Subject: one small bumper robot for a school club

Hello,

We are a two-person workshop that builds small robots to order. A school electronics club wants a little wheeled bumper robot: it drives ahead until it runs into a wall, feels the contact, backs off, turns and drives on. We need one this year, and no series is planned.

It runs on smooth indoor floors, on a phone battery that the club already has: 3.7 V lithium-ion, 950 mAh, 53 x 38 x 7 mm, with its own protection board and solderable pads on one 38 mm end. The battery must come off without tools for charging. Pupils will connect it the wrong way round sooner or later, and that must do no damage. They must also be able to stop the robot by hand at once.

Ready to run, it has to fit a storage box of 90 x 90 x 60 mm inside and weigh no more than 130 g. It should go at about walking pace and never above 1.5 m/s. With both wheels jammed, the drive may take at most 3.2 W at 3.7 V. Even on a nearly flat battery it has to register a wall that it is already leaning against. Somebody will press a finger on its middle, so it must stand 50 N there.

The club will rewrite the firmware. Its programmer takes 8-pin DIP microcontrollers and can do high-voltage programming, so please use a chip that fits it and comes out without soldering.

Materials and bought parts should stay within 40 euros. How you make it, and where you buy, is up to you.

Regards

# The design

The battery is the largest thing I have to place, and the weakest thing I have to live with is its voltage: 4.2 V charged, 3.0 V nearly flat. The robot must still close a wall switch at 3.0 V. I size the drive for the full 130 g and the structure for the 50 N finger.

**Where the phone pack can hang**

Two driven wheels and one sliding support steer with no further mechanism. The wheels stand 62 mm apart on 30 mm tyres. A plate 68 x 45 x 3 mm lies above the axle, with the motors below it and the electronics on top.

Between plate and circuit board, the pack and its tape would add 9.8 mm to a robot that is 51 mm tall over its wire loops. That makes 61 mm, and the box has 60. Lengthwise behind the motors, the pack makes the robot about 89 mm long, with nothing to spare. So it hangs crosswise under the plate, from 17 to 55 mm behind the axle, at least 2 mm clear of the tyres. Hook-and-loop tape, 25 mm square, lets it peel off by hand.

The pack then covers the whole rear underside of the plate, so neither a castor nor a straight post can stand there. The centre of mass is about 12 mm behind the axle, so the support must be behind it too. I use a headless M4 x 35 screw with a rounded end. It leaves a block between the motors and slopes back under the pack, 5 mm below it at the closest point. The chassis sits 6.5 degrees nose up on it.

**Enough push to close a switch**

Geared motors would give a steadier speed, but they cost more. Against 40 euros I try plain toy motors with the wheels straight on their shafts: 21 mm across, 4300 rpm, 3 mN m and 0.43 A stalled at 3.7 V, so 8.6 ohm. Transistors, leads and cell add about 0.8 ohm. That leaves 3 x 8.6/9.4 = 2.7 mN m at each wheel, and 2.2 mN m at 3.0 V.

The skid carries about 32 % of the weight. At 130 g that is 0.41 N, and at a friction of 0.3 it drags with 0.12 N. On a flat cell the wheels push 2 x 2.2/15 = 0.29 N, so 0.17 N is left for the wall.

Each bumper is a subminiature switch with a 26 mm lever, lying flat at the front with its hinge inward. The button sits 5 mm from the hinge. A button force of 1 N would ask 0.19 N at each tip, or 0.38 N for both, and the robot would lean on the wall without noticing it. The light-action type needs 0.25 N at the button and 0.05 N at the tip, so 0.1 N for both. It trips after 4 mm at the tip. The motor leads run down the plate's front edge, and I keep them about 5.5 mm behind the tips so that the switch acts first.

At full voltage the robot would run at over 4 m/s. The controller therefore drives for 45 % of the time and brakes for the rest. For running I allow 0.85 mN m a wheel, a little over the skid's drag at the expected weight, which costs 4300 x 0.85/2.7 = 1350 rpm. From 1935 rpm that leaves nearly 600, or 0.9 m/s. Turning on the spot takes about 1.1 mN m, more than 45 % of 2.2, so turns run at full voltage, as do the first 0.2 s of each leg.

**Six signals and three volts**

Two switches and two reversible motors need six signals. An ATtiny13A in an 8-pin socket has exactly six, if the reset pin reads a switch; the club's high-voltage programmer can still rewrite it. A one-chip bipolar bridge rated from 4.5 V is out on this cell. I use two bridges of four MOSFETs on the copper side and a socketed 74HC139, good from 2 V, to drive their high sides.

The board is single-sided FR4, 44 x 30 mm, etched and drilled, with one wire link on top. It stands on four brass nuts soldered to its copper side, 1.6 mm off the plate, and the solder tails take 0.8 mm of that. This is one reason for a fibreboard plate: aluminium would lie 0.8 mm under bare joints. The other is that a single plate routs from sheet with no tooling. The board screws run through the brass nuts into slotted nuts sunk in the plate's underside, away from the pack.

The battery leads end in two crimp contacts. Loose and bare, they could touch each other, and then only the pack's protection board would help. So both sit in one three-way plug housing, which covers them and keeps them 5.08 mm apart; the header that it fits has its middle pin pulled. A MOSFET blocks a reversed pack.

Pulling that plug cuts the drive, but not at once, since its leads are tucked below the others. So a push-on push-off torch switch stands on the board beside the header and breaks the battery's line. It is rated 1.5 A, and both motors reversing take 1 A. Its plunger alone would end 5 mm below the tops of the wires, so a printed cap brings it 2 mm above them.

**What a finger does**

The 50 N lands about 20 mm behind the axle, and the skid touches the floor 39 mm behind it. The skid takes 26 N and each wheel 12 N.

- Skid screw, where it leaves the block: 26 N x 22.6 mm over 3.04 mm³ of thread core is 193 MPa.
- Motor shaft, 2 mm, at its bush: 12 N x 10.8 mm over 0.785 mm³ is 165 MPa.
- Board, as a 36 mm span: 450 N mm over 12.8 mm³ is 35 MPa.
- Plate, behind the block: 25 N x 11.4 mm over 67.5 mm³ is 4 MPa.

A finger on the stop button lands 33 mm behind the axle, which is harder on the rear. With 50 N there the skid takes 42 N. That makes about 310 MPa in its screw, 70 MPa in the rear half of the board and 9 MPa in the plate.

The block is printed in ABS. Both motors' rear bosses sit in one bore through it, which puts the wheels on one axis, and its fence squares the pack. Hot-melt glue holds the motor cans to the plate; machined clamps for one robot would eat the budget. Rims are printed in ABS, hubs and the stop button's cap in PETG. The tyres are bought toy-car tyres.

**An order that keeps screws in reach**

The switches go on first, with nuts on top. The block follows, because the board later covers its rear screw. Then come the finished board with its slotted nuts, the loop tape and the skid. Each motor gets its hub and wheel on the bench, slides into the block from the side and is glued. The glue also grips the switch screws' heads, so a switch comes off by its nuts alone, once its leads are unplugged. A motor has to be cut out of its glue. The motor leads arch over the switches and down the front edge to the tabs between the end caps, and all leads unplug at the board.

**Against the brief**

The model still lacks three things asked for below: geared motors, longer levers and the MOSFETs. The club gets no robot until they are in.

- Box 90 x 90 x 60 mm: met with the toy motors and the present levers. About 80 long from lever tips to pack, 78 wide over the hub ends, 51 high over the wires and the stop button, as long as the battery leads are tucked below the others.
- 130 g: 107 to 117 g estimated with the toy motors; to be weighed.
- At most 1.5 m/s: missed on a slick floor. At a friction of 0.3 I expect 0.9 m/s at 3.7 V and 1.3 m/s on a full cell, but only 0.3 m/s on an empty one, which misses walking pace. On a full cell it passes 1.5 m/s once the friction falls below about 0.27, so the 45 % has to be trimmed on the club's own floor. This softness is the price of having no gears. Trimming suits one floor only, so geared motors must replace these: 1.5 m/s on 30 mm tyres is 955 rpm, which they may not pass unloaded at 4.2 V. Their price, size, mass and stall current, and their pace and push on an empty cell, have to be worked out.
- 3.2 W jammed at 3.7 V: met by calculation with the toy motors. 2 x 3.7²/9.4 = 2.9 W, and even without the estimated 0.8 ohm it is 3.18 W. The stall current of the motors finally chosen has to be measured.
- Registering a wall from rest: met by calculation with the toy motors for a wall ahead, 0.17 N against 0.1 N, during the full-voltage start of each leg. Missed for a wall at more than about 40 degrees, which meets a tyre before the switch trips. The firmware therefore also backs off after 3 s without a bump. It is still to be written and tried. That frees the robot but registers no wall, so the levers must reach past the tyres; their length and tip force are still to be settled.
- 50 N: to be tested. The stresses above are within what the materials bear (over 1000 MPa for a hardened DIN 913 screw, at least 235 for a steel shaft, about 340 for FR4, 23 for thin MDF), but the motors' glue, the block's screws in ABS and, under a finger on its button, the stop switch lie in the load path too.
- Battery off without tools: met. The tape peels by hand, with 5 mm free below the pack, and the plug pulls off.
- Reversed battery: met once the blocking MOSFET is in, whichever way round the plug goes on. Unplugged, the housing keeps the contacts from touching each other.
- Stop by hand: met. One press on the button cuts the battery. It lands 33 mm behind the axle and the skid stands at 39 mm, so the finger also holds the robot down. A second press starts it again.
- Firmware: met, the chip lifts out of its socket.
- 40 euros: not costed; every part has to be priced before release. Toy tyres, glue, a plain screw as skid and a single-sided board serve it; the geared motors will cost more than the toy ones.

The motors run above their rated 0.6 mN m all the time, at about a third of stall. The heat is small, (0.14 A)² x 8.6 ohm = 0.17 W, but brush wear is unknown, so the geared motors must run within their rating. Ground clearance is about 3 mm, so this robot is for smooth floors only.

design.py (build123d, millimetres) builds the pieces and their assembly, and ends with product, the parts list, where each made piece names the folder of its shop programs. Its other words: bodies: what moves as one, the first standing still; joins: how the copies of a body hold; joints: a tree, each at 0 in the pose drawn; stops: copies that meet at the end of a range; rolls: how it runs on the floor; cables: drawn only; order: each copy with the way it comes from, and how far; show: about six seconds of the product at work; along: threaded on before the wire is fixed; beside: lies by the product; in_place: wound, tied or threaded where it sits; carries: the load of its use; yearly: how many are made in a year; spec: the ratings, loads, sizes and flows of such a product; drives: what moves each axis. Part 1 of 2:

FILE: design.py
import math

from build123d import *


UP = Align.CENTER, Align.CENTER, Align.MIN
DOWN = Align.CENTER, Align.CENTER, Align.MAX

# Chassis sizes count from the middle of the axle: +x to the robot's left, +y to its rear.
NOSE_UP = 6.5  # degrees; set by the skid
TRACK = 62
PLATE_W, PLATE_L, PLATE_T = 45, 68, 3
PLATE_FRONT = -18
PLATE_Z = 11  # underside
PLATE_TOP = PLATE_Z + PLATE_T
M25_HOLE, M3_HOLE = 2.9, 3.4  # ISO 273, medium: in the plate
M25_CLEAR = 2.7  # ISO 273, fine: in washers and board
NUT_SEAT_D, NUT_SEAT_DEPTH = 6, 1.8  # sinks the board's nuts, so that no steel comes near the battery

# Fasteners: ISO 7045 screws and their nuts, tightened to 0.06 N m, which the fibreboard bears.
# DIN 137 wave washers keep the switches tight as it settles; they are drawn flat
M25, M25_PITCH, M25_HEAD, M25_HEAD_H, M25_FLATS, M25_WASHER = 2.5, 0.45, 5, 2.1, 5, 6
M25_NUT_H, THIN_NUT_H = 2, 1.6  # ISO 4032 and ISO 4035
ROUND_NUT_D, ROUND_NUT_H, NUT_SLOT_W, NUT_SLOT_DEPTH = 5.5, 2.2, 1.2, 1  # DIN 546, set with thread lock
WASHER_T = 0.5
SWITCH_SCREW_L, BOARD_SCREW_L = 12, 8  # a board screw ends inside its nut; even driven home it stays above the loop tape's face
HEAD_PROUD = 1.5  # the board screws' heads stand this far above the board
BLOCK_SCREW_D, BLOCK_SCREW_L, BLOCK_SCREW_HEAD = 3, 10, 6  # countersunk

# Tyre: that of a toy off-road car
TYRE_D, TYRE_W, TYRE_BORE = 30, 13, 17
TYRE_CROWN = 0.3  # drop from the middle of the tread to the shoulder
TYRE_SHOULDER = 2.2
TYRE_SIDE, TYRE_BELT = 2, 2.8  # walls of the hollow tyre
SIDE_RING_R, SIDE_RING = 12.2, 0.25  # the line round the sidewall
LUGS, TREAD_DEPTH, CROSS_GROOVE = 30, 1.2, 1.2
ZIGZAG = ((-4.6, -0.7), (-1.7, 0.7), (1.7, -0.7), (4.6, 0.7))  # a cross groove's corners: across the tread, and along it
RING_GROOVE, RING_DEPTH, RING_AT = 0.4, 0.5, 1.7  # two shallow rings part each lug at its bends

# Rim
RIM_D, RIM_W, RIM_WALL = 18, 11, 1.8  # stretches the tyre's bore by 6 %
RIDGE = 0.7  # keeps the beads apart
RIM_WEB = 1.6
SPOKES, SPOKE_T, SPOKE_H = 6, 1.2, 9
RIM_BOSS_D, RIM_BOSS_H = 9, 10
RIM_PLAY = 0.3

# Hub
HUB_D, HUB_L = 6, 17.8
HUB_FLATS, HUB_FLATS_L = 4.6, 13.5  # key the rim
HUB_BORE = 1.9  # pressed on the knurled 2 mm motor shaft
HUB_X = (TRACK - RIM_W) / 2 + HUB_FLATS_L - HUB_L  # its inner end
HUB_CHAMFER, HUB_MOUTH = 0.4, 0.3
HUB_GLUE_D = 10.5

# Motor: a round toy motor; z = 0 is the can's front
MOTOR_X = 19.6  # from the middle of the robot to the can's front
MOTOR_D, MOTOR_L = 21, 16
CAN_WALL = 0.8  # carries the magnets' flux
CAP_L, CAP_WALL = 2.5, 1
BOSS_D, BOSS_H = 6, 1.2
SHAFT_D, SHAFT_OUT = 2, 9
KNURL_L, KNURL_TEETH, KNURL_DEPTH = 5, 12, 0.12  # straight knurl on the shaft's end
HUB_BORE_L = MOTOR_X + SHAFT_OUT - HUB_X  # the shaft bottoms in the hub, which stays 0.4 clear of the boss
FACE_HOLE, FACE_HOLE_R = 1.6, 7.8
BUSH_D, BUSH_L, BUSH_PLAY, END_PLAY = 4.8, 1.4, 0.04, 0.1
MAGNET_T, MAGNET_L, MAGNET_ARC, MAGNET_Z = 2.1, 6, 130, -6.2
CORE_D, CORE_L, CORE_HUB, POLE_W, POLE_TIP, CORE_SLOT = 14.4, 5.5, 4.4, 3, 1.2, 1.6
COIL_R, COIL_L, COIL_T = 3.7, 2.8, 1.5  # each 285 turns of 0.106 wire, joined in delta
COMMUTATOR_D, COMMUTATOR_L, COMMUTATOR_Z = 4, 3, -12.6
BRUSH_T, BRUSH_W = 0.3, 1.6
TAB_X, TAB_W, TAB_OUT = 6.5, 2, 2.3

# Hot-melt glue, smeared round the motors by hand. Dabs flow into each other; angles rise from straight ahead.
DABS = {  # by side: distance from the robot's middle, angle, reach along the can, reach round it in degrees, height
    -1: [(15.5, 48, 5.5, 22, 12), (7.5, 48, 3.5, 18, 9),  # the bed against the plate
         (12.5, 3, 2.2, 14, 2), (11.5, -20, 3, 15, 2.6), (15, -44, 3.5, 14, 2.6), (9, -60, 4, 13, 2.8),  # the smear down the front
         (12, -92, 4, 22, 1.8), (9.5, -128, 4, 26, 2.2), (13, -170, 4.5, 28, 2.4), (12, 125, 6, 30, 4.5)],  # under and behind the can
    1: [(16, 44, 5, 25, 12), (7.5, 48, 3.5, 18, 9),
        (18, 6, 3.5, 18, 3.6), (16.5, -22, 4, 18, 3.4), (14, -48, 3.5, 15, 4.4), (8.5, -54, 3.5, 13, 2.6),
        (11, -92, 4, 20, 1.7), (14, -128, 4, 26, 2.2), (10, -172, 4.5, 28, 2.4), (12, 125, 6, 30, 4.5)],  # under and behind the can
}
GLUE_SUNK = 0.9  # where the dabs add up to less, the can stays bare
GLUE_SECTIONS, GLUE_POINTS = 21, 36
LIP = [(-21.5, -15.6, 11, 0.5), (-19, -15.8, 10.6, 1.7), (-15, -16.2, 10, 2.6), (-10.5, -16.4, 10.6, 2.3), (-6, -15.8, 11.2, 1.7), (1, -15.6, 11.2, 1.3),
       (7, -15.8, 10.4, 2), (11.5, -15.6, 9.4, 2.9), (16, -16.2, 9.8, 2.6), (20, -16.4, 10, 2.1), (22.4, -16.6, 10.6, 0.8)]  # the run under the plate's front edge: x, y, z, radius
DRIP = [(-18.5, -7.6, -7.4, 0.5), (-15, -7.4, -8, 1.4), (-11, -7.4, -9, 2.1), (-7.5, -7.6, -8.8, 1.8), (-4, -7.6, -9.4, 1.8),
        (-1.5, -7.6, -9.8, 1.1), (0.5, -7.6, -9.8, 0.3)]  # the run that sags below the right motor

# Bumper switch: subminiature, holes 9.5 apart; y = 0 through the holes, the lever at +y
SWITCH_X, SWITCH_Y = 11.6, -9.8
SWITCH_L, SWITCH_T = 19.8, 6.4
SWITCH_FOOT, SWITCH_FACE, SWITCH_STEP = 2.9, 7, 0.6
SWITCH_HOLE, SWITCH_PITCH = 2.5, 9.5
HINGE_X, HINGE_D = -7.6, 1.2
WINDOW_W, WINDOW_DEPTH, LEVER_TAIL = 2.4, 2, 1.6  # the lever's root is bent into a window in the case
LEVER_L, LEVER_W, LEVER_T, LEVER_LIFT = 26, 4, 0.3, 18
LEVER_HOLE, LEVER_HOLE_END = 1.8, 2.4
HINGE_Y = SWITCH_FACE + SWITCH_STEP + LEVER_T / 2
BUTTON_X, BUTTON_W, BUTTON_H, BUTTON_L = -2.6, 2, 3, 3
TERMINALS_X = (-8, 0.8, 8)  # common, open, closed
TERMINAL_L, TERMINAL_W, TERMINAL_T, TERMINAL_EYE = 4, 3.2, 0.5, 1.6

# Skid: a headless M4 screw that slopes back under the battery, with room to peel that off; its end is rounded off by hand
SKID_D, SKID_PITCH, SKID_L, SKID_KEY, SKID_KEY_DEPTH = 4, 0.7, 35, 2, 2.5
SKID_ROUND = 0.7
SKID_PILOT = 3.5  # the screw forms its own thread in the block, which locks it, and bottoms there
SKID_Y, SKID_SLOPE = 41, 6  # the screw's rear end; degrees to the plate
SKID_TILT = math.radians(NOSE_UP + SKID_SLOPE)
SKID_HIGH = SKID_ROUND * (1 - math.sin(SKID_TILT)) + (SKID_D / 2 - SKID_ROUND) * math.cos(SKID_TILT)  # of that end's middle, as its rim touches the floor
SKID_Z = (SKID_HIGH - TYRE_D / 2 + SKID_Y * math.sin(math.radians(NOSE_UP))) / math.cos(math.radians(NOSE_UP))
SKID_END = Location((0, SKID_Y, SKID_Z), (-90 - SKID_SLOPE, 0, 0))

# Skid block: its spine holds the skid and centres both motors' rear bosses; its fence squares the battery
SPINE_W, SPINE_FRONT, SPINE_WALL = 2 * (MOTOR_X - MOTOR_L), -4.6, 1.6
FENCE_Y = TYRE_D / 2 + 2  # its rear face: wherever the battery sits sideways, it stays behind the tyres
FENCE_W, FENCE_T, FENCE_H = 40, 3, 10
BLOCK_SCREWS = [(0, 0), (0, 13)]
BLOCK_PILOT, BLOCK_PILOT_DEPTH = 2.4, 9
BLOCK_PLAY, BLOCK_ROUND, BLOCK_LEAD_IN = 0.3, 2, 0.4

# Circuit board; its parts are placed from its middle, on the 2.54 grid
BOARD_W, BOARD_L, BOARD_T = 44, 30, 1.6
BOARD_Y = 18.6
BOARD_Z = PLATE_TOP + THIN_NUT_H  # brass nuts, soldered to the copper side, space it off the plate
BOARD_TOP = BOARD_Z + BOARD_T
BOARD_SCREWS = [(x, y) for y in (-9.8, 9.8) for x in (-18, 18)]
GRID, ROWS = 2.54, 7.62  # JEDEC MS-001
FIRST_PIN = -13.5
DRIVER_PINS, CONTROLLER_PINS = 8, 4  # in a row
DRIVER_X = FIRST_PIN + 3.5 * GRID
CONTROLLER_X = FIRST_PIN + 10.5 * GRID
HEADERS = {  # first pin's x and y, and the way to the second in degrees
    "right motor": (FIRST_PIN + 2 * GRID, -ROWS, 0),
    "left motor": (FIRST_PIN + 2 * GRID, ROWS, 0),
    "right switch": (13, -ROWS, -90),
    "left switch": (20.4, ROWS / 2, -90),
}
INLET = (FIRST_PIN + 10 * GRID, ROWS + 2 * GRID, -90)  # the battery's header
INLET_WAYS = 3  # the middle pin is pulled, which keeps the plug's two contacts apart
LINK_X, LINK_Y, LINK_SPAN = FIRST_PIN + 6 * GRID, -ROWS, 4 * GRID
LINK_D, LINK_H, LINK_BEND_R = 0.6, 3, 1
PIN_HOLE, HEADER_HOLE = 0.8, 1
TAIL = BOARD_T + 0.8  # leads are clipped after soldering

# Sockets, chips, headers and crimp contacts
SOCKET_W, SOCKET_H, SOCKET_WINDOW, SOCKET_BAR = 10.2, 3.4, 4.6, 1.6
CUP_D, CUP_BORE, CUP_DEPTH, SOCKET_PIN = 1.4, 0.5, 2.6, 0.5
CHIP_W, CHIP_H, CHIP_LIFT, CHIP_END, CHIP_NOTCH = 6.4, 3.3, 0.5, 0.8, 1.8
LEG_W, LEG_T, LEG_PIN, LEG_IN = 1.3, 0.25, 0.52, 2.4
HEADER_PIN, HEADER_OUT = 0.64, 6
CONTACT_L, CONTACT_BOX, CONTACT_BOX_L, CONTACT_BORE = 12, 1.5, 6.2, 0.62
CRIMP_D, CRIMP_L, GRIP_D, GRIP_L = 1.4, 2.6, 1.9, 1.8
WIRE_D = 1.2

# Battery plug: a three-way housing round both contacts; z = 0 is their mouth
PLUG_L, PLUG_LIP, PLUG_GRIP, PLUG_BORE = 14, 0.8, CONTACT_BOX - 0.02, 2

# Stop switch: a push-on push-off torch switch between the left motor's header and the inlet; its cap stands above the wires
STOP_X, STOP_Y = FIRST_PIN + 6.5 * GRID, 4 * GRID
STOP_W, STOP_L, STOP_H = 12, 8, 9
STOP_SPAN, STOP_PIN_IN = 3 * GRID, 2
STOP_PLUNGER_D, STOP_PLUNGER_H, STOP_TRAVEL = 4, 6, 2.5
STOP_CAP_D, STOP_CAP_BORE, STOP_CAP_TOP = 8, 3.95, 22  # the top counts from the board

# Battery: a 53 x 38 x 7 phone pack; z = 0 is the side that takes the tape
BATTERY_W, BATTERY_L, BATTERY_T = 38, 53, 7
BATTERY_AT, BATTERY_TURN = (-82.5, 9.5), 5
NOTCH, NOTCH_H = 2.4, 2.2
BATTERY_EDGE, BATTERY_SIDE_R, BATTERY_SEAM = 0.5, 1.8, 0.2  # the long upper edges are rounder; a seam sets off each corner post
CELL_W, CELL_L, CELL_T, CELL_Y = 33, 46, 5.8, -2
GUARD_W, GUARD_T, GUARD_H = 31, 0.8, 4.5  # protection board
PADS_X, PAD_W, PAD_H, PAD_T = (1.5, 5.5, 9.5, 13.5), 2.4, 3, 1
TAPE_W, HOOK_T, LOOP_T = 25, 0.8, 2
TAPE_Y = FENCE_Y + BATTERY_W / 2  # the battery hangs crosswise here, against the fence
PLUG_AT, PLUG_TURN = (-74, 121), -100  # the unplugged contacts' mouth on the floor, and the way from there to the wires


def header_pins(header, ways=2):
    x, y, way = header
    return [(x + k * GRID * math.cos(math.radians(way)), y + k * GRID * math.sin(math.radians(way))) for k in (0, ways - 1)]


def switch_screws():
    return [(side * SWITCH_X + k * SWITCH_PITCH / 2, SWITCH_Y) for side in (-1, 1) for k in (-1, 1)]


def board_screws():
    return [(x, BOARD_Y + y) for x, y in BOARD_SCREWS]


def make_plate():
    with BuildPart() as plate:
        with BuildSketch():
            with Locations((0, PLATE_FRONT + PLATE_L / 2)):
                Rectangle(PLATE_W, PLATE_L)
        extrude(amount=PLATE_T)
        with Locations(*switch_screws(), *board_screws()):
            Hole(M25_HOLE / 2)
        with Locations(*board_screws()):
            Cylinder(NUT_SEAT_D / 2, NUT_SEAT_DEPTH, align=UP, mode=Mode.SUBTRACT)
        with Locations(*[(x, y, PLATE_T) for x, y in BLOCK_SCREWS]):
            CounterSinkHole(M3_HOLE / 2, BLOCK_SCREW_HEAD / 2, counter_sink_angle=90)
    return plate.part


def make_tyre():
    r, half, bore = TYRE_D / 2, TYRE_W / 2, TYRE_BORE / 2
    root, crown, heel = r - TREAD_DEPTH, ZIGZAG[-1][0], r - TYRE_SHOULDER
    course = [(ZIGZAG[0][1], -TYRE_W), *[(along, across) for across, along in ZIGZAG], (ZIGZAG[-1][1], TYRE_W)]
    with BuildPart() as tyre:
        with BuildSketch(Plane.XZ) as section:
            with BuildLine():
                ThreePointArc((r - TYRE_CROWN * 2, -half), (r, 0), (r - TYRE_CROWN * 2, half))
                Polyline((r - TYRE_CROWN * 2, half), (bore, half), (bore, -half), (r - TYRE_CROWN * 2, -half))
            make_face()
            fillet(section.vertices().group_by(Axis.X)[-1], TYRE_SHOULDER)
            fillet(section.vertices().group_by(Axis.X)[0], TYRE_SIDE / 2)
            with Locations((bore, 0)):
                RectangleRounded(2 * (r - TYRE_BELT - bore), TYRE_W - 2 * TYRE_SIDE, TYRE_SIDE / 2, mode=Mode.SUBTRACT)
            with Locations((r, RING_AT), (r, -RING_AT)):
                Rectangle(2 * RING_DEPTH, RING_GROOVE, mode=Mode.SUBTRACT)
            with Locations((SIDE_RING_R, half), (SIDE_RING_R, -half)):
                Circle(SIDE_RING, mode=Mode.SUBTRACT)
        revolve(axis=Axis.Z)
        # cross grooves: each zigzags from shoulder to shoulder, and runs out over them
        with BuildPart(mode=Mode.PRIVATE) as groove:
            with BuildSketch(Plane.YZ.offset(bore)):
                Polygon(*[(y + side * CROSS_GROOVE / 2, z) for side in (1, -1) for y, z in course[::side]], align=None)
            extrude(amount=r)
            with BuildSketch(Plane.XZ):
                Polygon((root, -crown), (root, crown), (heel, half), (r + 1, half), (r + 1, -half), (heel, -half), align=None)
            revolve(axis=Axis.Z, mode=Mode.INTERSECT)
        with PolarLocations(0, LUGS):
            add(groove.part, mode=Mode.SUBTRACT)
    return tyre.part


def hub_section(play=0.0):
    with BuildSketch(mode=Mode.PRIVATE) as section:
        Circle((HUB_D + play) / 2)
        Rectangle(HUB_D + 1, HUB_FLATS + play, mode=Mode.INTERSECT)
    return section.sketch


def make_rim():
    r, half, bead = RIM_D / 2, RIM_W / 2, TYRE_W / 2 - TYRE_SIDE
    with BuildPart() as rim:
        with BuildSketch(Plane.XZ):
            Polygon((0, -half), (r, -half), (r, -bead), (r + RIDGE, RIDGE - bead), (r + RIDGE, bead - RIDGE), (r, bead), (r, half),
                    (r - RIM_WALL, half), (r - RIM_WALL, RIM_WEB - half), (0, RIM_WEB - half), align=None)
        revolve(axis=Axis.Z)
        with Locations((0, 0, -half)):
            Cylinder(RIM_BOSS_D / 2, RIM_BOSS_H, align=UP)
            with PolarLocations((r - RIM_WALL / 2) / 2, SPOKES):
                Box(r - RIM_WALL / 2, SPOKE_T, SPOKE_H, align=UP)
        extrude(hub_section(RIM_PLAY), amount=half, both=True, mode=Mode.SUBTRACT)
        chamfer(rim.faces().sort_by(Axis.Z)[0].edges(), 0.3)  # lead-ins for tyre and hub
    return rim.part


def make_hub():
    with BuildPart() as hub:
        Cylinder(HUB_D / 2, HUB_L, align=UP)
        chamfer(hub.edges().filter_by(GeomType.CIRCLE), HUB_CHAMFER)
        with Locations(*[(0, side * (HUB_FLATS + HUB_D) / 2, HUB_L) for side in (-1, 1)]):
            Box(HUB_D, HUB_D, HUB_FLATS_L, align=DOWN, mode=Mode.SUBTRACT)
        with Locations(Plane.XY.rotated((180, 0, 0))):
            CounterSinkHole(HUB_BORE / 2, HUB_BORE / 2 + HUB_MOUTH, HUB_BORE_L, counter_sink_angle=90)
    return hub.part


def make_hub_glue():
    high = HUB_FLATS_L - RIM_BOSS_H
    with BuildPart() as glue:
        Cylinder(HUB_GLUE_D / 2, high, align=UP)
        fillet(glue.edges().group_by(Axis.Z)[-1], high / 2)
        fillet(glue.edges().group_by(Axis.Z)[0], high / 5)
        extrude(hub_section(), amount=high, mode=Mode.SUBTRACT)
    return glue.part


def make_skid():
    with BuildPart() as skid:
        Cylinder(SKID_D / 2, SKID_L, align=DOWN)
        chamfer(skid.edges().group_by(Axis.Z)[0], SKID_D * 0.12)
        fillet(skid.edges().group_by(Axis.Z)[-1], SKID_ROUND)
        with BuildSketch():
            RegularPolygon(SKID_KEY / 2, 6, major_radius=False)
        extrude(amount=-SKID_KEY_DEPTH, mode=Mode.SUBTRACT)
    return skid.part


def make_skid_block():
    slope = math.radians(SKID_SLOPE)
    free = (SKID_Y - FENCE_Y) / math.cos(slope)  # the length of the skid that stands out
    low = SKID_Z + free * math.sin(slope) - SKID_D / 2 - SPINE_WALL
    boss = (BOSS_D + BLOCK_PLAY) / 2
    with BuildPart() as block:
        with BuildSketch(Plane.YZ) as spine:
            Polygon((SPINE_FRONT, PLATE_Z), (SPINE_FRONT, -boss), (SKID_Y - SKID_L - SPINE_WALL, low), (FENCE_Y, low), (FENCE_Y, PLATE_Z), align=None)
            fillet([v for v in spine.vertices() if v.Y < 0 and v.X < FENCE_Y - FENCE_T], 2 * BLOCK_ROUND)
        extrude(amount=SPINE_W / 2, both=True)
        with Locations((0, FENCE_Y - FENCE_T / 2, PLATE_Z)):
            Box(FENCE_W, FENCE_T, FENCE_H, align=DOWN)
        fillet(block.edges().filter_by(Axis.Z).filter_by_position(Axis.Y, FENCE_Y - FENCE_T, FENCE_Y - FENCE_T), BLOCK_ROUND)
        with Locations(Plane.YZ.offset(SPINE_W / 2), Plane.ZY.offset(SPINE_W / 2)):
            CounterSinkHole(boss, boss + BLOCK_LEAD_IN, SPINE_W / 2, counter_sink_angle=90)
        with Locations(SKID_END), Locations((0, 0, -free)):
            CounterSinkHole(SKID_PILOT / 2, SKID_PILOT / 2 + BLOCK_LEAD_IN, SKID_L - free, counter_sink_angle=90)
        with Locations(*[(x, y, PLATE_Z) for x, y in BLOCK_SCREWS]):
            CounterSinkHole(BLOCK_PILOT / 2, BLOCK_PILOT / 2 + BLOCK_LEAD_IN, BLOCK_PILOT_DEPTH, counter_sink_angle=90)
    return block.part


def make_circuit_board():
    with BuildPart() as board:
        with BuildSketch():
            Rectangle(BOARD_W, BOARD_L)
        extrude(amount=BOARD_T)
        with Locations(*BOARD_SCREWS):
            Hole(M25_CLEAR / 2)
        for x, count in ((DRIVER_X, DRIVER_PINS), (CONTROLLER_X, CONTROLLER_PINS)):
            with Locations((x, 0)), GridLocations(GRID, ROWS, count, 2):
                Hole(PIN_HOLE / 2)
        with Locations((LINK_X, LINK_Y)), GridLocations(LINK_SPAN, 0, 2, 1):
            Hole(PIN_HOLE / 2)
        with Locations((STOP_X, STOP_Y)), GridLocations(STOP_SPAN, 0, 2, 1):
            Hole(HEADER_HOLE / 2)
        with Locations(*[pin for header in HEADERS.values() for pin in header_pins(header)], *header_pins(INLET, INLET_WAYS)):
            Hole(HEADER_HOLE / 2)
    return board.part


def make_wire_link():
    half = LINK_SPAN / 2
    with BuildPart() as link:
        with BuildLine(Plane.XZ):
            FilletPolyline((-half, -TAIL), (-half, LINK_H), (half, LINK_H), (half, -TAIL), radius=LINK_BEND_R)
        with BuildSketch(Plane((-half, 0, -TAIL))):
            Circle(LINK_D / 2)
        sweep()
    return link.part


def glue_smear(side):
    """A sleeve through the dabs on one motor; it sinks into the can at both ends."""
    with BuildPart(mode=Mode.PRIVATE) as smear:
        for k in range(GLUE_SECTIONS):
            along = -math.cos(math.pi * k / (GLUE_SECTIONS - 1))
            x, points = MOTOR_X + (along - 1) * MOTOR_L / 2, []
            for angle in range(90, 450, 360 // GLUE_POINTS):
                high = sum(h * math.exp(-((x - at) / long) ** 2 - (math.remainder(angle - turn, 360) / wide) ** 2) for at, turn, long, wide, h in DABS[side])
                points.append(Vector(-MOTOR_D / 2 + GLUE_SUNK - high * math.sqrt(1 - along ** 8), 0).rotate(Axis.Z, -angle))
            with BuildSketch(Plane.YZ.offset(side * x)):
                make_face(Edge.make_spline(points, periodic=True, parameters=list(range(GLUE_POINTS + 1))))
        loft()
    return smear.part


def glue_run(rows):
    """A round run along x, through evenly spaced sections."""
    path, girth = (Edge.make_spline(points, parameters=[row[0] for row in rows]) for points in ([row[:3] for row in rows], [(row[0], row[3]) for row in rows]))
    with BuildPart(mode=Mode.PRIVATE) as run:
        for k in range(GLUE_SECTIONS):
            middle = path @ (k / (GLUE_SECTIONS - 1))
            with BuildSketch(Plane.YZ.offset(middle.X)), Locations((middle.Y, middle.Z)):
                Circle((girth @ (k / (GLUE_SECTIONS - 1))).Y)
        loft()
    return run.part


def make_motor_glue():
    with BuildPart() as glue:
        for body in (*map(glue_smear, DABS), glue_run(LIP), glue_run(DRIP)):
            add(body)
        Cylinder(MOTOR_D / 2, TRACK, rotation=(0, 90, 0), mode=Mode.SUBTRACT)
        with Locations((0, PLATE_FRONT + PLATE_L / 2, PLATE_Z)):
            Box(PLATE_W, PLATE_L, MOTOR_D, align=UP, mode=Mode.SUBTRACT)
        # it holds the switch screws' heads, so that a switch comes off by its nuts alone
        with Locations(*[(x, y, PLATE_Z) for x, y in switch_screws()]):
            Cylinder(M25_HEAD / 2, M25_HEAD_H, align=DOWN, mode=Mode.SUBTRACT)
    return glue.part


def make_motor_can():
    with BuildPart() as can:
        Cylinder(MOTOR_D / 2, MOTOR_L - CAP_L, align=DOWN)
        fillet(can.edges().group_by(Axis.Z)[-1], 0.9)
        Cylinder(BOSS_D / 2, BOSS_H, align=UP)
        with Locations((0, 0, -CAN_WALL)):
            Cylinder(MOTOR_D / 2 - CAN_WALL, MOTOR_L, align=DOWN, mode=Mode.SUBTRACT)
            Cylinder(BUSH_D / 2, BUSH_L, align=UP, mode=Mode.SUBTRACT)
        Hole(SHAFT_D / 2 + 0.5)
        with PolarLocations(FACE_HOLE_R, 2):
            Hole(FACE_HOLE / 2)
    return can.part


def make_motor_bushes():
    with BuildPart() as bushes:
        with Locations((0, 0, -CAN_WALL), (0, 0, CAP_WALL - MOTOR_L - BUSH_L)):
            Cylinder(BUSH_D / 2, BUSH_L, align=UP)
            Cylinder((SHAFT_D + BUSH_PLAY) / 2, BUSH_L, align=UP, mode=Mode.SUBTRACT)
    return bushes.part


def make_motor_magnets():
    with BuildPart() as magnets:
        with BuildSketch(Plane.XZ):
            with Locations((MOTOR_D / 2 - CAN_WALL - MAGNET_T / 2, MAGNET_Z)):
                Rectangle(MAGNET_T, MAGNET_L)
        arc = revolve(axis=Axis.Z, revolution_arc=MAGNET_ARC, mode=Mode.PRIVATE)
        with PolarLocations(0, 2, start_angle=90 - MAGNET_ARC / 2):
            add(arc)
    return magnets.part


def make_motor_brushes():
    y = (COMMUTATOR_D + BRUSH_T) / 2
    with BuildPart() as brushes:
        with Locations((TAB_X / 2, y, COMMUTATOR_Z), (TAB_X / 2, -y, COMMUTATOR_Z)):
            Box(TAB_X + TAB_W, BRUSH_T, BRUSH_W)
        with Locations((TAB_X, y, -MOTOR_L - TAB_OUT), (TAB_X, -y, -MOTOR_L - TAB_OUT)):
            Box(TAB_W, BRUSH_T, MOTOR_L + TAB_OUT + COMMUTATOR_Z, align=UP)
    return brushes.part


def make_motor_cap():
    with BuildPart() as cap:
        with Locations((0, 0, -MOTOR_L)):
            Cylinder(MOTOR_D / 2, CAP_L, align=UP)
            chamfer(cap.edges().group_by(Axis.Z)[0], 0.5)
            Cylinder(MOTOR_D / 2 - CAN_WALL, CAP_L + CAP_WALL, align=UP)
            Cylinder(BOSS_D / 2, BOSS_H, align=DOWN)
        with Locations((0, 0, CAP_WALL - MOTOR_L)):
            Cylinder(MOTOR_D / 2 - CAN_WALL - CAP_WALL, CAP_L, align=UP, mode=Mode.SUBTRACT)
            Cylinder(BUSH_D / 2, BUSH_L, align=DOWN, mode=Mode.SUBTRACT)
        Hole(SHAFT_D / 2 + 0.5)
        add(make_motor_brushes(), mode=Mode.SUBTRACT)
    return cap.part


def make_motor_rotor():
    with BuildPart() as rotor:
        with BuildSketch(Plane.XY.offset(MAGNET_Z)):
            Circle(CORE_D / 2)
            Circle(CORE_D / 2 - POLE_TIP, mode=Mode.SUBTRACT)
            with PolarLocations(CORE_D / 2, 3, start_angle=60):
                Rectangle(4 * POLE_TIP, CORE_SLOT, mode=Mode.SUBTRACT)
            with PolarLocations((CORE_D - POLE_TIP) / 4, 3):
                Rectangle((CORE_D - POLE_TIP) / 2, POLE_W)
            Circle(CORE_HUB / 2)
        extrude(amount=CORE_L / 2, both=True)
        with Locations((0, 0, SHAFT_OUT)):
            Cylinder(SHAFT_D / 2, SHAFT_OUT + MOTOR_L + BOSS_H, align=DOWN)
        chamfer(rotor.edges().group_by(Axis.Z)[-1], 0.2)
        with Locations((0, 0, SHAFT_OUT)), PolarLocations(SHAFT_D / 2, KNURL_TEETH):
            Box(KNURL_DEPTH * math.sqrt(2), KNURL_DEPTH * math.sqrt(2), 2 * KNURL_L, rotation=(0, 0, 45), mode=Mode.SUBTRACT)  # crests at the shaft's size
    return rotor.part


def make_motor_winding():
    with BuildPart() as winding:
        with BuildPart(mode=Mode.PRIVATE) as coil:
            with BuildSketch(Plane.YZ.offset(COIL_R)):
                RectangleRounded(POLE_W + 2 * COIL_T, CORE_L + 2 * COIL_T, COIL_T)
                Rectangle(POLE_W, CORE_L, mode=Mode.SUBTRACT)
            extrude(amount=COIL_L / 2, both=True)
        with Locations((0, 0, MAGNET_Z)), PolarLocations(0, 3):
            add(coil.part)
        with Locations((0, 0, COMMUTATOR_Z)):
            Cylinder(COMMUTATOR_D / 2, COMMUTATOR_L)
            Cylinder(SHAFT_D / 2, COMMUTATOR_L, mode=Mode.SUBTRACT)
            with PolarLocations(COMMUTATOR_D / 2, 3):
                Box(2 * BRUSH_T, BRUSH_T, COMMUTATOR_L, mode=Mode.SUBTRACT)
    return winding.part


def make_motor_thrust_washers():
    with BuildPart() as washers:
        for low, high in ((MAGNET_Z + CORE_L / 2, -CAN_WALL - END_PLAY), (CAP_WALL - MOTOR_L + END_PLAY, COMMUTATOR_Z - COMMUTATOR_L / 2)):
            with Locations((0, 0, low)):
                Cylinder(COMMUTATOR_D / 2, high - low, align=UP)
        Hole(SHAFT_D / 2, MOTOR_L)
    return washers.part


def make_switch_case():
    half, raised = SWITCH_L / 2, SWITCH_FACE + SWITCH_STEP
    with BuildPart() as case:
        with BuildSketch() as outline:
            Polygon((-half, -SWITCH_FOOT), (half, -SWITCH_FOOT), (half, SWITCH_FACE), (SWITCH_STEP, SWITCH_FACE), (0, raised), (-half, raised), align=None)
            fillet(outline.vertices().group_by(Axis.X)[0] + outline.vertices().group_by(Axis.X)[-1], 0.7)
            with GridLocations(SWITCH_PITCH, 0, 2, 1):
                Circle(SWITCH_HOLE / 2, mode=Mode.SUBTRACT)
        extrude(amount=SWITCH_T / 2, both=True)
        with Locations((HINGE_X, HINGE_Y)):
            Box(WINDOW_W, 2 * WINDOW_DEPTH, LEVER_W + 0.2, mode=Mode.SUBTRACT)
        with Locations((BUTTON_X, raised)):
            Box(BUTTON_W + 1.2, 2 * BUTTON_L, BUTTON_H + 0.2, mode=Mode.SUBTRACT)
    return case.part


def make_switch_terminals():
    with BuildPart() as terminals:
        with Locations(*[(x, -SWITCH_FOOT - TERMINAL_L / 2) for x in TERMINALS_X]):
            Box(TERMINAL_T, TERMINAL_L, TERMINAL_W)
            with Locations((0, -TERMINAL_EYE / 4)):
                Cylinder(TERMINAL_EYE / 2, 2 * TERMINAL_T, rotation=(0, 90, 0), mode=Mode.SUBTRACT)
    return terminals.part


def make_switch_lever():
    with BuildPart() as lever:
        with Locations(Location((HINGE_X, HINGE_Y, 0), (0, 0, LEVER_LIFT))):
            Cylinder(HINGE_D / 2, LEVER_W)
            with Locations(((LEVER_T - HINGE_D) / 2, -LEVER_TAIL / 2)):
                Box(LEVER_T, LEVER_TAIL, LEVER_W)
            with Locations((LEVER_L / 2, 0)):
                Box(LEVER_L, LEVER_T, LEVER_W)
            with Locations((LEVER_L - LEVER_HOLE_END, 0)):
                Cylinder(LEVER_HOLE / 2, 2 * LEVER_T, rotation=(90, 0, 0), mode=Mode.SUBTRACT)
    return lever.part


def make_switch_button():
    with BuildPart() as button:
        with Locations(Location((HINGE_X, HINGE_Y, 0), (0, 0, LEVER_LIFT))), Locations((BUTTON_X - HINGE_X, -(LEVER_T + BUTTON_L) / 2)):
            Box(BUTTON_W, BUTTON_L, BUTTON_H)
        fillet(button.edges().filter_by(Axis.Z), BUTTON_W / 3)
    return button.part


def socket_body(count):
    with BuildPart() as body:
        Box(count * GRID, SOCKET_W, SOCKET_H, align=UP)
        Box(count * GRID - 2 * SOCKET_BAR, SOCKET_WINDOW, SOCKET_H, align=UP, mode=Mode.SUBTRACT)
        with Locations((0, 0, SOCKET_H)):
            Box(count * GRID, SOCKET_WINDOW, SOCKET_H / 3, align=DOWN, mode=Mode.SUBTRACT)
        with GridLocations(GRID, ROWS, count, 2):
            Hole(CUP_D / 2)
    return body.part


def socket_pins(count):
    with BuildPart() as pins:
        with GridLocations(GRID, ROWS, count, 2):
            Cylinder(CUP_D / 2, SOCKET_H, align=UP)
            Cylinder(SOCKET_PIN / 2, TAIL, align=DOWN)
            with Locations((0, 0, SOCKET_H)):
                Hole(CUP_BORE / 2, CUP_DEPTH)
    return pins.part


def chip_body(count):
    long, middle = (count - 1) * GRID + 2 * CHIP_END, CHIP_LIFT + CHIP_H / 2
    with BuildPart() as body:
        with BuildSketch(Plane.XY.offset(middle)):
            Rectangle(long, CHIP_W)
        extrude(amount=CHIP_H / 2, both=True, taper=7)
        with Locations((-long / 2, 0, CHIP_LIFT + CHIP_H)):
            Hole(CHIP_NOTCH / 2, CHIP_H / 4)  # marks pin 1
    return body.part


def chip_legs(count):
    top, outer = CHIP_LIFT + (CHIP_H + LEG_T) / 2, (ROWS + LEG_T) / 2
    with BuildPart() as legs:
        with BuildPart(mode=Mode.PRIVATE) as pair:
            with BuildSketch(Plane.YZ) as shoulder:
                Polygon((CHIP_W / 2, top), (CHIP_W / 2, top - LEG_T), (outer - LEG_T, top - LEG_T), (outer - LEG_T, 0), (outer, 0), (outer, top), align=None)
                fillet(shoulder.vertices().group_by(Axis.X)[-1].sort_by(Axis.Y)[-1], 1.6 * LEG_T)
            extrude(amount=LEG_W / 2, both=True)
            with Locations((0, ROWS / 2)):
                Cylinder(LEG_PIN / 2, LEG_IN, align=DOWN)
            mirror(about=Plane.XZ)
        with GridLocations(GRID, 0, count, 1):
            add(pair.part)
    return legs.part


def make_driver_socket():
    return socket_body(DRIVER_PINS)


def make_driver_socket_pins():
    return socket_pins(DRIVER_PINS)


def make_driver():
    return chip_body(DRIVER_PINS)


def make_driver_legs():
    return chip_legs(DRIVER_PINS)


def make_controller_socket():
    return socket_body(CONTROLLER_PINS)


def make_controller_socket_pins():
    return socket_pins(CONTROLLER_PINS)


def make_controller():
    return chip_body(CONTROLLER_PINS)


def make_controller_legs():
    return chip_legs(CONTROLLER_PINS)


def strip_pins(ways):
    with BuildPart() as pins:
        with Locations((0, 0, -TAIL), ((ways - 1) * GRID, 0, -TAIL)):
            Box(HEADER_PIN, HEADER_PIN, TAIL + GRID + HEADER_OUT, align=UP)
    return pins.part


def strip_bar(ways):
    with BuildPart() as bar:
        with BuildSketch() as cells, Locations(((ways - 1) * GRID / 2, 0)):
            Rectangle(ways * GRID, GRID)
            chamfer(cells.vertices(), GRID / 6)
            with GridLocations(GRID, GRID, ways - 1, 2):
                Rectangle(GRID / 4, GRID / 4, rotation=45, mode=Mode.SUBTRACT)
            with GridLocations(GRID, 0, ways, 1):
                Rectangle(CONTACT_BORE, CONTACT_BORE, mode=Mode.SUBTRACT)
        extrude(amount=GRID)
    return bar.part


def make_header_pins():
    return strip_pins(2)


def make_header_bar():
    return strip_bar(2)


def make_inlet_pins():
    return strip_pins(INLET_WAYS)


def make_inlet_bar():
    return strip_bar(INLET_WAYS)


def make_plug_housing():
    with BuildPart() as housing:
        with Locations((0, 0, -PLUG_LIP)):
            Box(GRID, INLET_WAYS * GRID, PLUG_L, align=UP)
        with GridLocations(0, GRID, 1, INLET_WAYS):
            Box(HEADER_HOLE, HEADER_HOLE, 3 * PLUG_LIP, mode=Mode.SUBTRACT)
            Box(PLUG_GRIP, PLUG_GRIP, CONTACT_BOX_L, align=UP, mode=Mode.SUBTRACT)
            with Locations((0, 0, CONTACT_BOX_L)):
                Box(PLUG_BORE, PLUG_BORE, PLUG_L, align=UP, mode=Mode.SUBTRACT)
    return housing.part


def make_stop_switch():
    with BuildPart() as switch:
        Box(STOP_W, STOP_L, STOP_H, align=UP)
        with Locations((0, 0, STOP_H)):
            Cylinder(STOP_PLUNGER_D / 2, STOP_PLUNGER_H, align=UP)
        with GridLocations(STOP_SPAN, 0, 2, 1):
            Box(CONTACT_BORE, CONTACT_BORE, STOP_PIN_IN, align=UP, mode=Mode.SUBTRACT)
    return switch.part


def make_stop_switch_pins():
    with BuildPart() as pins:
        with Locations((0, 0, -TAIL)), GridLocations(STOP_SPAN, 0, 2, 1):
            Box(HEADER_PIN, HEADER_PIN, TAIL + STOP_PIN_IN, align=UP)
    return pins.part


def make_stop_cap():
    with BuildPart() as cap:
        Cylinder(STOP_CAP_D / 2, STOP_CAP_TOP - STOP_H - STOP_TRAVEL, align=UP)
        fillet(cap.edges().group_by(Axis.Z)[-1], 1)
        Cylinder(STOP_CAP_BORE / 2, STOP_PLUNGER_H - STOP_TRAVEL, align=UP, mode=Mode.SUBTRACT)
    return cap.part


def make_contact():
    with BuildPart() as contact:
        Box(CONTACT_BOX, CONTACT_BOX, CONTACT_BOX_L, align=UP)
        with Locations((0, CONTACT_BOX / 3, 0)):
            Box(CONTACT_BOX * 2 / 3, CONTACT_BOX / 3, CONTACT_L - GRIP_L / 2, align=UP)  # the spine
        with Locations((0, 0, CONTACT_L - GRIP_L - 0.7)):
            Cylinder(CRIMP_D / 2, CRIMP_L, align=DOWN)
        with Locations((0, 0, CONTACT_L)):
            Cylinder(GRIP_D / 2, GRIP_L, align=DOWN)
            Hole(WIRE_D / 2, GRIP_L)
        Box(CONTACT_BORE, CONTACT_BORE, CONTACT_BOX_L, align=UP, mode=Mode.SUBTRACT)
    return contact.part


def make_battery_cell():
    with BuildPart() as cell:
        with Locations((0, CELL_Y, BATTERY_T / 2)):
            Box(CELL_W, CELL_L, CELL_T)
        fillet(cell.edges().filter_by(Axis.Y), CELL_T / 3)
    return cell.part


def make_battery_guard():
    with BuildPart() as guard:
        with Locations((0, BATTERY_L / 2 - PAD_T - GUARD_T / 2, BATTERY_T / 2)):
            Box(GUARD_W, GUARD_T, GUARD_H)
            with Locations((0, -GUARD_T)), GridLocations(GUARD_W / 4, 0, 2, 1):
                Box(GUARD_H, GUARD_T, GUARD_H * 2 / 3)  # protection chip and its pair of MOSFETs
    return guard.part


def make_battery_pads():
    with BuildPart() as pads:
        with Locations(*[(x, (BATTERY_L - PAD_T) / 2, BATTERY_T / 2) for x in PADS_X]):
            Box(PAD_W, PAD_T, PAD_H)
    return pads.part


def make_battery_case():
    with BuildPart() as case:
        Box(BATTERY_W, BATTERY_L, BATTERY_T, align=UP)
        fillet(case.edges().filter_by(Axis.Y).group_by(Axis.Z)[-1], BATTERY_SIDE_R)
        fillet(case.faces().filter_by(Axis.Y).edges() + case.edges().filter_by(Axis.Y).group_by(Axis.Z)[0], BATTERY_EDGE)
        with Locations((0, 0, BATTERY_T)), GridLocations(BATTERY_W, BATTERY_L, 2, 2):
            Box(2 * NOTCH, 2 * NOTCH, NOTCH_H, align=DOWN, mode=Mode.SUBTRACT)
        with GridLocations(BATTERY_W - 2 * NOTCH + BATTERY_SEAM, BATTERY_L, 2, 2):
            Box(BATTERY_SEAM, 2 * BATTERY_SEAM, BATTERY_T, align=UP, mode=Mode.SUBTRACT)
        with GridLocations(BATTERY_W, BATTERY_L - 2 * NOTCH + BATTERY_SEAM, 2, 2):
            Box(2 * BATTERY_SEAM, BATTERY_SEAM, BATTERY_T, align=UP, mode=Mode.SUBTRACT)
        with Locations((0, CELL_Y)):
            Box(CELL_W, CELL_L, (BATTERY_T + CELL_T) / 2, align=UP, mode=Mode.SUBTRACT)
        add([make_battery_guard(), make_battery_pads()], mode=Mode.SUBTRACT)
    return case.part


def make_battery_back():
    with BuildPart() as back:
        with Locations((0, CELL_Y)):
            Box(CELL_W, CELL_L, (BATTERY_T - CELL_T) / 2, align=UP)
    return back.part


def make_hook_tape():
    with BuildPart() as tape:
        Box(TAPE_W, TAPE_W, HOOK_T, align=DOWN)
    return tape.part


def make_loop_tape():
    with BuildPart() as tape:
        Box(TAPE_W, TAPE_W, LOOP_T, align=DOWN)
    return tape.part


def pan_screw(d, length, head, high):
    with BuildPart() as screw:
        Cylinder(head / 2, high, align=UP)
        fillet(screw.edges().group_by(Axis.Z)[-1], high * 0.55)
        Cylinder(d / 2, length, align=DOWN)
        chamfer(screw.edges().group_by(Axis.Z)[0], d * 0.12)
        with Locations((0, 0, high)), PolarLocations(0, 2, angular_range=180):
            Box(d, d / 4, high * 0.6, align=DOWN, mode=Mode.SUBTRACT)  # cross recess
    return screw.part


def hexagon_nut(d, flats, high):
    with BuildPart() as nut:
        Cylinder(flats * 0.58, high, align=UP)
        chamfer(nut.edges().filter_by(GeomType.CIRCLE), flats * 0.06, flats * 0.06)
        with BuildSketch():
            RegularPolygon(flats / 2, 6, major_radius=False)
            Circle(d / 2, mode=Mode.SUBTRACT)
        extrude(amount=high, mode=Mode.INTERSECT)
    return nut.part


def make_switch_screw():
    return pan_screw(M25, SWITCH_SCREW_L, M25_HEAD, M25_HEAD_H)


def make_switch_washer():
    with BuildPart() as washer:
        Cylinder(M25_WASHER / 2, WASHER_T, align=UP)
        Hole(M25_CLEAR / 2)
    return washer.part


def make_switch_nut():
    return hexagon_nut(M25, M25_FLATS, M25_NUT_H)


def make_board_screw():
    return pan_screw(M25, BOARD_SCREW_L, M25_HEAD, M25_HEAD_H)


def make_board_nut():
    return hexagon_nut(M25, M25_FLATS, THIN_NUT_H)


def make_slotted_nut():
    with BuildPart() as nut:
        Cylinder(ROUND_NUT_D / 2, ROUND_NUT_H, align=UP)
        chamfer(nut.edges().group_by(Axis.Z)[-1], 0.3)
        Hole(M25 / 2)
        with Locations((0, 0, ROUND_NUT_H)):
            Box(ROUND_NUT_D, NUT_SLOT_W, NUT_SLOT_DEPTH, align=DOWN, mode=Mode.SUBTRACT)
    return nut.part


def make_block_screw():
    r, head = BLOCK_SCREW_D / 2, BLOCK_SCREW_HEAD / 2
    with BuildPart() as screw:
        with BuildSketch(Plane.XZ):
            Polygon((0, 0), (0, -BLOCK_SCREW_L), (0.1, -BLOCK_SCREW_L), (r, 1.2 * BLOCK_SCREW_D - BLOCK_SCREW_L), (r, r - head), (head, 0), align=None)
        revolve(axis=Axis.Z)
        with PolarLocations(0, 2, angular_range=180):
            Box(BLOCK_SCREW_D, BLOCK_SCREW_D / 4, BLOCK_SCREW_D / 3, align=DOWN, mode=Mode.SUBTRACT)  # cross recess
    return screw.part


# Places. Of each pair, the first is the robot's right and the second its left.
SIDES = (-1, 1)
CHASSIS = Location((0, 0, TYRE_D / 2), (-NOSE_UP, 0, 0))
BOARD = CHASSIS * Location((0, BOARD_Y, BOARD_TOP))
SKID = CHASSIS * SKID_END
BATTERY = Location((*BATTERY_AT, HOOK_T), (0, 0, BATTERY_TURN))


def on_axle(x):
    return [CHASSIS * Plane((side * x, 0, 0), x_dir=(0, -1, 0), z_dir=(side, 0, 0)).location for side in SIDES]


def on_plate(spots, z, turn=(0, 0, 0)):
    return [CHASSIS * Location((x, y, z), turn) for x, y in spots]

MOTORS = on_axle(MOTOR_X)
WHEELS = on_axle(TRACK / 2)
SWITCHES = [CHASSIS * Location((side * SWITCH_X, SWITCH_Y, PLATE_TOP + SWITCH_T / 2), turn) for side, turn in zip(SIDES, ((0, 0, 180), (180, 0, 0)))]
INLET_PLACE, *HEADER_PLACES = [BOARD * Location((x, y, 0), (0, 0, way)) for x, y, way in (INLET, *HEADERS.values())]
PLUGGED = [BOARD * Location((*pin, GRID)) for header in HEADERS.values() for pin in header_pins(header)]
PLUG = Location((*PLUG_AT, GRID / 2), (0, 0, PLUG_TURN)) * Rotation(0, 90, 0)
UNPLUGGED = [PLUG * Location((0, k * GRID, 0)) for k in (-1, 1)]

if __name__ == "__main__":
    tyre, rim, hub, hub_glue = make_tyre(), make_rim(), make_hub(), make_hub_glue()
    can, cap, bushes, magnets = make_motor_can(), make_motor_cap(), make_motor_bushes(), make_motor_magnets()
    brushes, rotor, winding, thrust = make_motor_brushes(), make_motor_rotor(), make_motor_winding(), make_motor_thrust_washers()
    case, terminals, lever, button = make_switch_case(), make_switch_terminals(), make_switch_lever(), make_switch_button()
    switch_screw, switch_washer, switch_nut = make_switch_screw(), make_switch_washer(), make_switch_nut()
    board_screw, board_nut, slotted_nut, block_screw = make_board_screw(), make_board_nut(), make_slotted_nut(), make_block_screw()
    header_bar, pins, contact = make_header_bar(), make_header_pins(), make_contact()
    assembly = Compound(children=[
        CHASSIS * Location((0, 0, PLATE_Z)) * make_plate(),  # Plate-1
        CHASSIS * make_skid_block(),  # Skid block-1
        *[place * block_screw for place in on_plate(BLOCK_SCREWS, PLATE_TOP)],  # Block screw
        SKID * make_skid(),  # Skid-1
        CHASSIS * make_motor_glue(),  # Motor glue-1
        *[place * can for place in MOTORS],  # Motor can
        *[place * cap for place in MOTORS],  # Motor cap
        *[place * bushes for place in MOTORS],  # Motor bushes
        *[place * magnets for place in MOTORS],  # Motor magnets
        *[place * brushes for place in MOTORS],  # Motor brushes
        *[place * rotor for place in MOTORS],  # Motor rotor
        *[place * winding for place in MOTORS],  # Motor winding
        *[place * thrust for place in MOTORS],  # Motor thrust washers
        *[place * hub for place in on_axle(HUB_X)],  # Hub
        *[place * rim for place in WHEELS],  # Rim
        *[place * tyre for place in WHEELS],  # Tyre
        *[place * Location((0, 0, RIM_BOSS_H - RIM_W / 2)) * hub_glue for place in WHEELS],  # Hub glue
        *[place * case for place in SWITCHES],  # Switch case
        *[place * terminals for place in SWITCHES],  # Switch terminals
        *[place * lever for place in SWITCHES],  # Switch lever
        *[place * button for place in SWITCHES],  # Switch button
        *[place * switch_screw for place in on_plate(switch_screws(), PLATE_Z, (180, 0, 0))],  # Switch screw
        *[place * switch_washer for place in on_plate(switch_screws(), PLATE_TOP + SWITCH_T)],  # Switch washer
        *[place * switch_nut for place in on_plate(switch_screws(), PLATE_TOP + SWITCH_T + WASHER_T)],  # Switch nut
        BOARD * Location((0, 0, -BOARD_T)) * make_circuit_board(),  # Circuit board-1
        *[place * board_screw for place in on_plate(board_screws(), BOARD_TOP + HEAD_PROUD)],  # Board screw
        *[place * board_nut for place in on_plate(board_screws(), PLATE_TOP)],  # Board nut
        *[place * slotted_nut for place in on_plate(board_screws(), PLATE_Z + NUT_SEAT_DEPTH, (180, 0, 0))],  # Slotted nut
        BOARD * Location((DRIVER_X, 0, 0)) * make_driver_socket(),  # Driver socket-1
        BOARD * Location((DRIVER_X, 0, 0)) * make_driver_socket_pins(),  # Driver socket pins-1
        BOARD * Location((DRIVER_X, 0, SOCKET_H)) * make_driver(),  # Driver-1
        BOARD * Location((DRIVER_X, 0, SOCKET_H)) * make_driver_legs(),  # Driver legs-1
        BOARD * Location((CONTROLLER_X, 0, 0)) * make_controller_socket(),  # Controller socket-1
        BOARD * Location((CONTROLLER_X, 0, 0)) * make_controller_socket_pins(),  # Controller socket pins-1
        BOARD * Location((CONTROLLER_X, 0, SOCKET_H)) * make_controller(),  # Controller-1
        BOARD * Location((CONTROLLER_X, 0, SOCKET_H)) * make_controller_legs(),  # Controller legs-1
        BOARD * Location((LINK_X, LINK_Y, 0)) * make_wire_link(),  # Wire link-1
        *[place * header_bar for place in HEADER_PLACES],  # Header bar
        *[place * pins for place in HEADER_PLACES],  # Header pins
        INLET_PLACE * make_inlet_bar(),  # Inlet bar-1
        INLET_PLACE * make_inlet_pins(),  # Inlet pins-1
        BOARD * Location((STOP_X, STOP_Y, 0)) * make_stop_switch(),  # Stop switch-1
        BOARD * Location((STOP_X, STOP_Y, 0)) * make_stop_switch_pins(),  # Stop switch pins-1
        BOARD * Location((STOP_X, STOP_Y, STOP_H + STOP_TRAVEL)) * make_stop_cap(),  # Stop cap-1
        PLUG * make_plug_housing(),  # Plug housing-1
        *[place * contact for place in PLUGGED + UNPLUGGED],  # Contact
        CHASSIS * Location((0, TAPE_Y, PLATE_Z)) * make_loop_tape(),  # Loop tape-1
        BATTERY * make_hook_tape(),  # Hook tape-1
        BATTERY * make_battery_case(),  # Battery case-1
        BATTERY * make_battery_back(),  # Battery back-1
        BATTERY * make_battery_cell(),  # Battery cell-1
        BATTERY * make_battery_guard(),  # Battery protection board-1
        BATTERY * make_battery_pads(),  # Battery pads-1
    ])


def point(place, *at):
    return [round(v, 3) for v in (place * Location(at)).position]


def way(place, *along):
    return [round(v, 5) for v in (place * Location(along)).position - place.position]


def lead(finish, start, leaving, between, end, arriving):
    """A wire from start to end, which passes each point between along the line through its neighbours."""
    points = [start, *between, end]
    ways = [leaving, *[list((Vector(b) - Vector(a)).normalized()) for a, b in zip(points, points[2:])], arriving]
    return {"d": WIRE_D, "finish": finish, "through": [["chassis", p, w] for p, w in zip(points, ways)]}


def from_contact(number, finish, route, end, arriving):
    place = PLUGGED[number - 1]
    return lead(finish, point(place, 0, 0, CONTACT_L - GRIP_L / 2), way(place, 0, 0, 1), [point(CHASSIS, *p) for p in route], end, way(CHASSIS, *arriving))


def motor_tab(side, high):
    return point(CHASSIS, side * (MOTOR_X - MOTOR_L - TAB_OUT / 2), -TAB_X - TAB_W / 2, high * (COMMUTATOR_D + BRUSH_T) / 2)


def switch_tab(switch, terminal):
    return point(SWITCHES[switch], TERMINALS_X[terminal], -SWITCH_FOOT - TERMINAL_L + 0.4, (1 - 2 * switch) * TERMINAL_W / 2)


def battery_lead(pad, route, contact):
    place = UNPLUGGED[contact]
    return lead(WHITE, point(BATTERY, PADS_X[pad], BATTERY_L / 2, BATTERY_T / 2), way(BATTERY, 0, 1, 0), route, point(place, 0, 0, CONTACT_L - GRIP_L / 2), way(place, 0, 0, -1))


def both(*pieces):
    return [[f"{piece}-{n}" for piece in pieces] for n in (1, 2)]


def copies(piece, first, last):
    return [f"{piece}-{n}" for n in range(first, last + 1)]


def put(names, direction, travel):
    return {"put": names, "from": direction, "travel": travel}


YELLOW, GREEN, WHITE = "#d2be3c plastic", "#86a646 plastic", "#e4e0d8 plastic"
ABOVE, BELOW, BEHIND, OUTWARD = way(CHASSIS, 0, 0, 1), way(CHASSIS, 0, 0, -1), way(SKID, 0, 0, 1), ([-1, 0, 0], [1, 0, 0])
MOTOR = "small brushed DC motor 21 x 16, 3.7 V, 4300 rpm, 0.43 A stalled, ferrite Y30 magnets, knurled shaft"
SWITCH = "subminiature microswitch with 26 mm lever, 20 x 10, light action (0.25 N at the button), gold contacts 0.1 A, solder"
DECODER = "74HC139 dual decoder, DIP-16, 2 to 6 V"  # drives the gates of the bridges' high sides
PACK = "lithium-ion phone battery 3.7 V 950 mAh, 53 x 38 x 7, with protection board and thermistor"
HEADER = "two-pin strip header, 2.54 mm pitch, 3 A, tails clipped"
INLET_HEADER = "three-way strip header, 2.54 mm pitch, 3 A, middle pin pulled, tails clipped"
STOP_SWITCH = f"push-on push-off torch switch {STOP_W} x {STOP_L}, 1.5 A, two solder pins"
MOTOR_COPIES = both("Motor can", "Motor cap", "Motor bushes", "Motor magnets", "Motor brushes", "Motor rotor", "Motor winding", "Motor thrust washers")
WHEEL_COPIES = both("Motor rotor", "Motor winding", "Motor thrust washers", "Hub", "Rim", "Tyre", "Hub glue")
SWITCH_COPIES = both("Switch case", "Switch terminals", "Switch lever", "Switch button")
LEVER_COPIES = both("Switch lever", "Switch button")
BATTERY_COPIES = ["Battery case-1", "Battery back-1", "Battery cell-1", "Battery protection board-1", "Battery pads-1"]

product = {
    "name": "Bumper robot",
    "yearly": 1,
    "pieces": {
        "Plate": {"folder": "plate", "material": "MDF", "finish": "#e6d2bc MDF"},
        "Rim": {"folder": "rim", "material": "ABS", "finish": "black plastic"},
        "Hub": {"folder": "hub", "material": "PETG", "finish": "#e07a46 plastic"},
        "Skid block": {"folder": "skid_block", "material": "ABS", "finish": "black plastic"},
        "Circuit board": {"folder": "circuit_board", "material": "FR4", "finish": "#b4bcae plastic"},
        "Wire link": {"folder": "wire_link", "material": "copper", "finish": "tin"},
        "Stop cap": {"folder": "stop_cap", "material": "PETG", "finish": "#e07a46 plastic"},
        "Tyre": {"bought": f"toy car tyre {TYRE_D} x {TYRE_W}, off-road tread, for an {RIM_D} mm rim", "material": "rubber NR", "finish": "black rubber", "grams": 3.7},
        "Motor can": {"bought": MOTOR, "material": "steel", "finish": "zinc steel", "grams": 7.3},
        "Motor cap": {"bought": MOTOR, "material": "PA6", "finish": "#5a4426 plastic", "grams": 0.7},
        "Motor bushes": {"bought": MOTOR, "material": "sintered bronze", "finish": "bronze", "grams": 0.3},
        "Motor magnets": {"bought": MOTOR, "material": "ferrite", "finish": "dark grey plastic", "grams": 2.4},
        "Motor brushes": {"bought": MOTOR, "material": "phosphor bronze", "finish": "brass", "grams": 0.1},
        "Motor rotor": {"bought": MOTOR, "material": "steel", "finish": "steel", "grams": 4.6},
        "Motor winding": {"bought": MOTOR, "material": "copper", "finish": "copper", "grams": 2},
        "Motor thrust washers": {"bought": MOTOR, "material": "PA6", "finish": "white plastic", "grams": 0.04},
        "Motor glue": {"bought": "hot-melt glue, EVA resin", "material": "EVA resin", "finish": "#8e9fb4 plastic", "grams": 2.6},
        "Hub glue": {"bought": "hot-melt glue, EVA resin", "material": "EVA resin", "finish": "#8e9fb4 plastic", "grams": 0.2},
        "Switch case": {"bought": SWITCH, "material": "PBT", "finish": "#2cc8dc plastic", "grams": 1.5},
        "Switch terminals": {"bought": SWITCH, "material": "brass", "finish": "silver-plated", "grams": 0.14},
        "Switch lever": {"bought": SWITCH, "material": "stainless steel 301", "finish": "stainless steel", "grams": 0.28},
        "Switch button": {"bought": SWITCH, "material": "PBT", "finish": "black plastic", "grams": 0.02},
        "Switch screw": {"bought": f"ISO7045 M2.5x{SWITCH_SCREW_L}"},
        "Switch washer": {"bought": "DIN137 M2.5", "finish": "#6e6a64 steel"},
        "Switch nut": {"bought": "ISO4032 M2.5", "finish": "#6e6a64 steel"},
        "Board screw": {"bought": f"ISO7045 M2.5x{BOARD_SCREW_L}", "finish": "chrome"},
        "Board nut": {"bought": "ISO4035 M2.5", "material": "brass", "finish": "brass"},
        "Slotted nut": {"bought": "slotted round nut DIN 546 M2.5", "material": "steel", "finish": "zinc steel", "grams": 0.28,
                        "threads": [{"male": False, "d": M25, "pitch": M25_PITCH, "from": [0, 0, 0], "to": [0, 0, ROUND_NUT_H]}]},
        "Block screw": {"bought": f"WOOD {BLOCK_SCREW_D}x{BLOCK_SCREW_L}"},
        "Skid": {"bought": f"headless screw with hexagon socket, M{SKID_D} x {SKID_L}, DIN 913", "material": "steel", "finish": "zinc steel", "grams": 2.7,
                 "threads": [{"male": True, "d": SKID_D, "pitch": -SKID_PITCH, "from": [0, 0, 0], "to": [0, 0, -SKID_L]}]},
        "Driver": {"bought": DECODER, "material": "epoxy", "finish": "black plastic", "grams": 0.8},
        "Driver legs": {"bought": DECODER, "material": "copper", "finish": "tin", "grams": 0.2},
        "Driver socket": {"bought": "IC socket DIP-16", "material": "PBT", "finish": "black plastic", "grams": 0.5},
        "Driver socket pins": {"bought": "IC socket DIP-16", "material": "brass", "finish": "tin", "grams": 0.6},
        "Controller": {"bought": "ATtiny13A microcontroller, DIP-8", "material": "epoxy", "finish": "black plastic", "grams": 0.4},
        "Controller legs": {"bought": "ATtiny13A microcontroller, DIP-8", "material": "copper", "finish": "tin", "grams": 0.1},
        "Controller socket": {"bought": "IC socket DIP-8", "material": "PBT", "finish": "black plastic", "grams": 0.25},
        "Controller socket pins": {"bought": "IC socket DIP-8", "material": "brass", "finish": "tin", "grams": 0.3},
        "Header bar": {"bought": HEADER, "material": "PA6", "finish": "black plastic", "grams": 0.04},
        "Header pins": {"bought": HEADER, "material": "brass", "finish": "gold", "grams": 0.08},
        "Inlet bar": {"bought": INLET_HEADER, "material": "PA6", "finish": "black plastic", "grams": 0.06},
        "Inlet pins": {"bought": INLET_HEADER, "material": "brass", "finish": "gold", "grams": 0.08},
        "Stop switch": {"bought": STOP_SWITCH, "material": "PBT", "finish": "black plastic", "grams": 1},
        "Stop switch pins": {"bought": STOP_SWITCH, "material": "brass", "finish": "tin", "grams": 0.03},
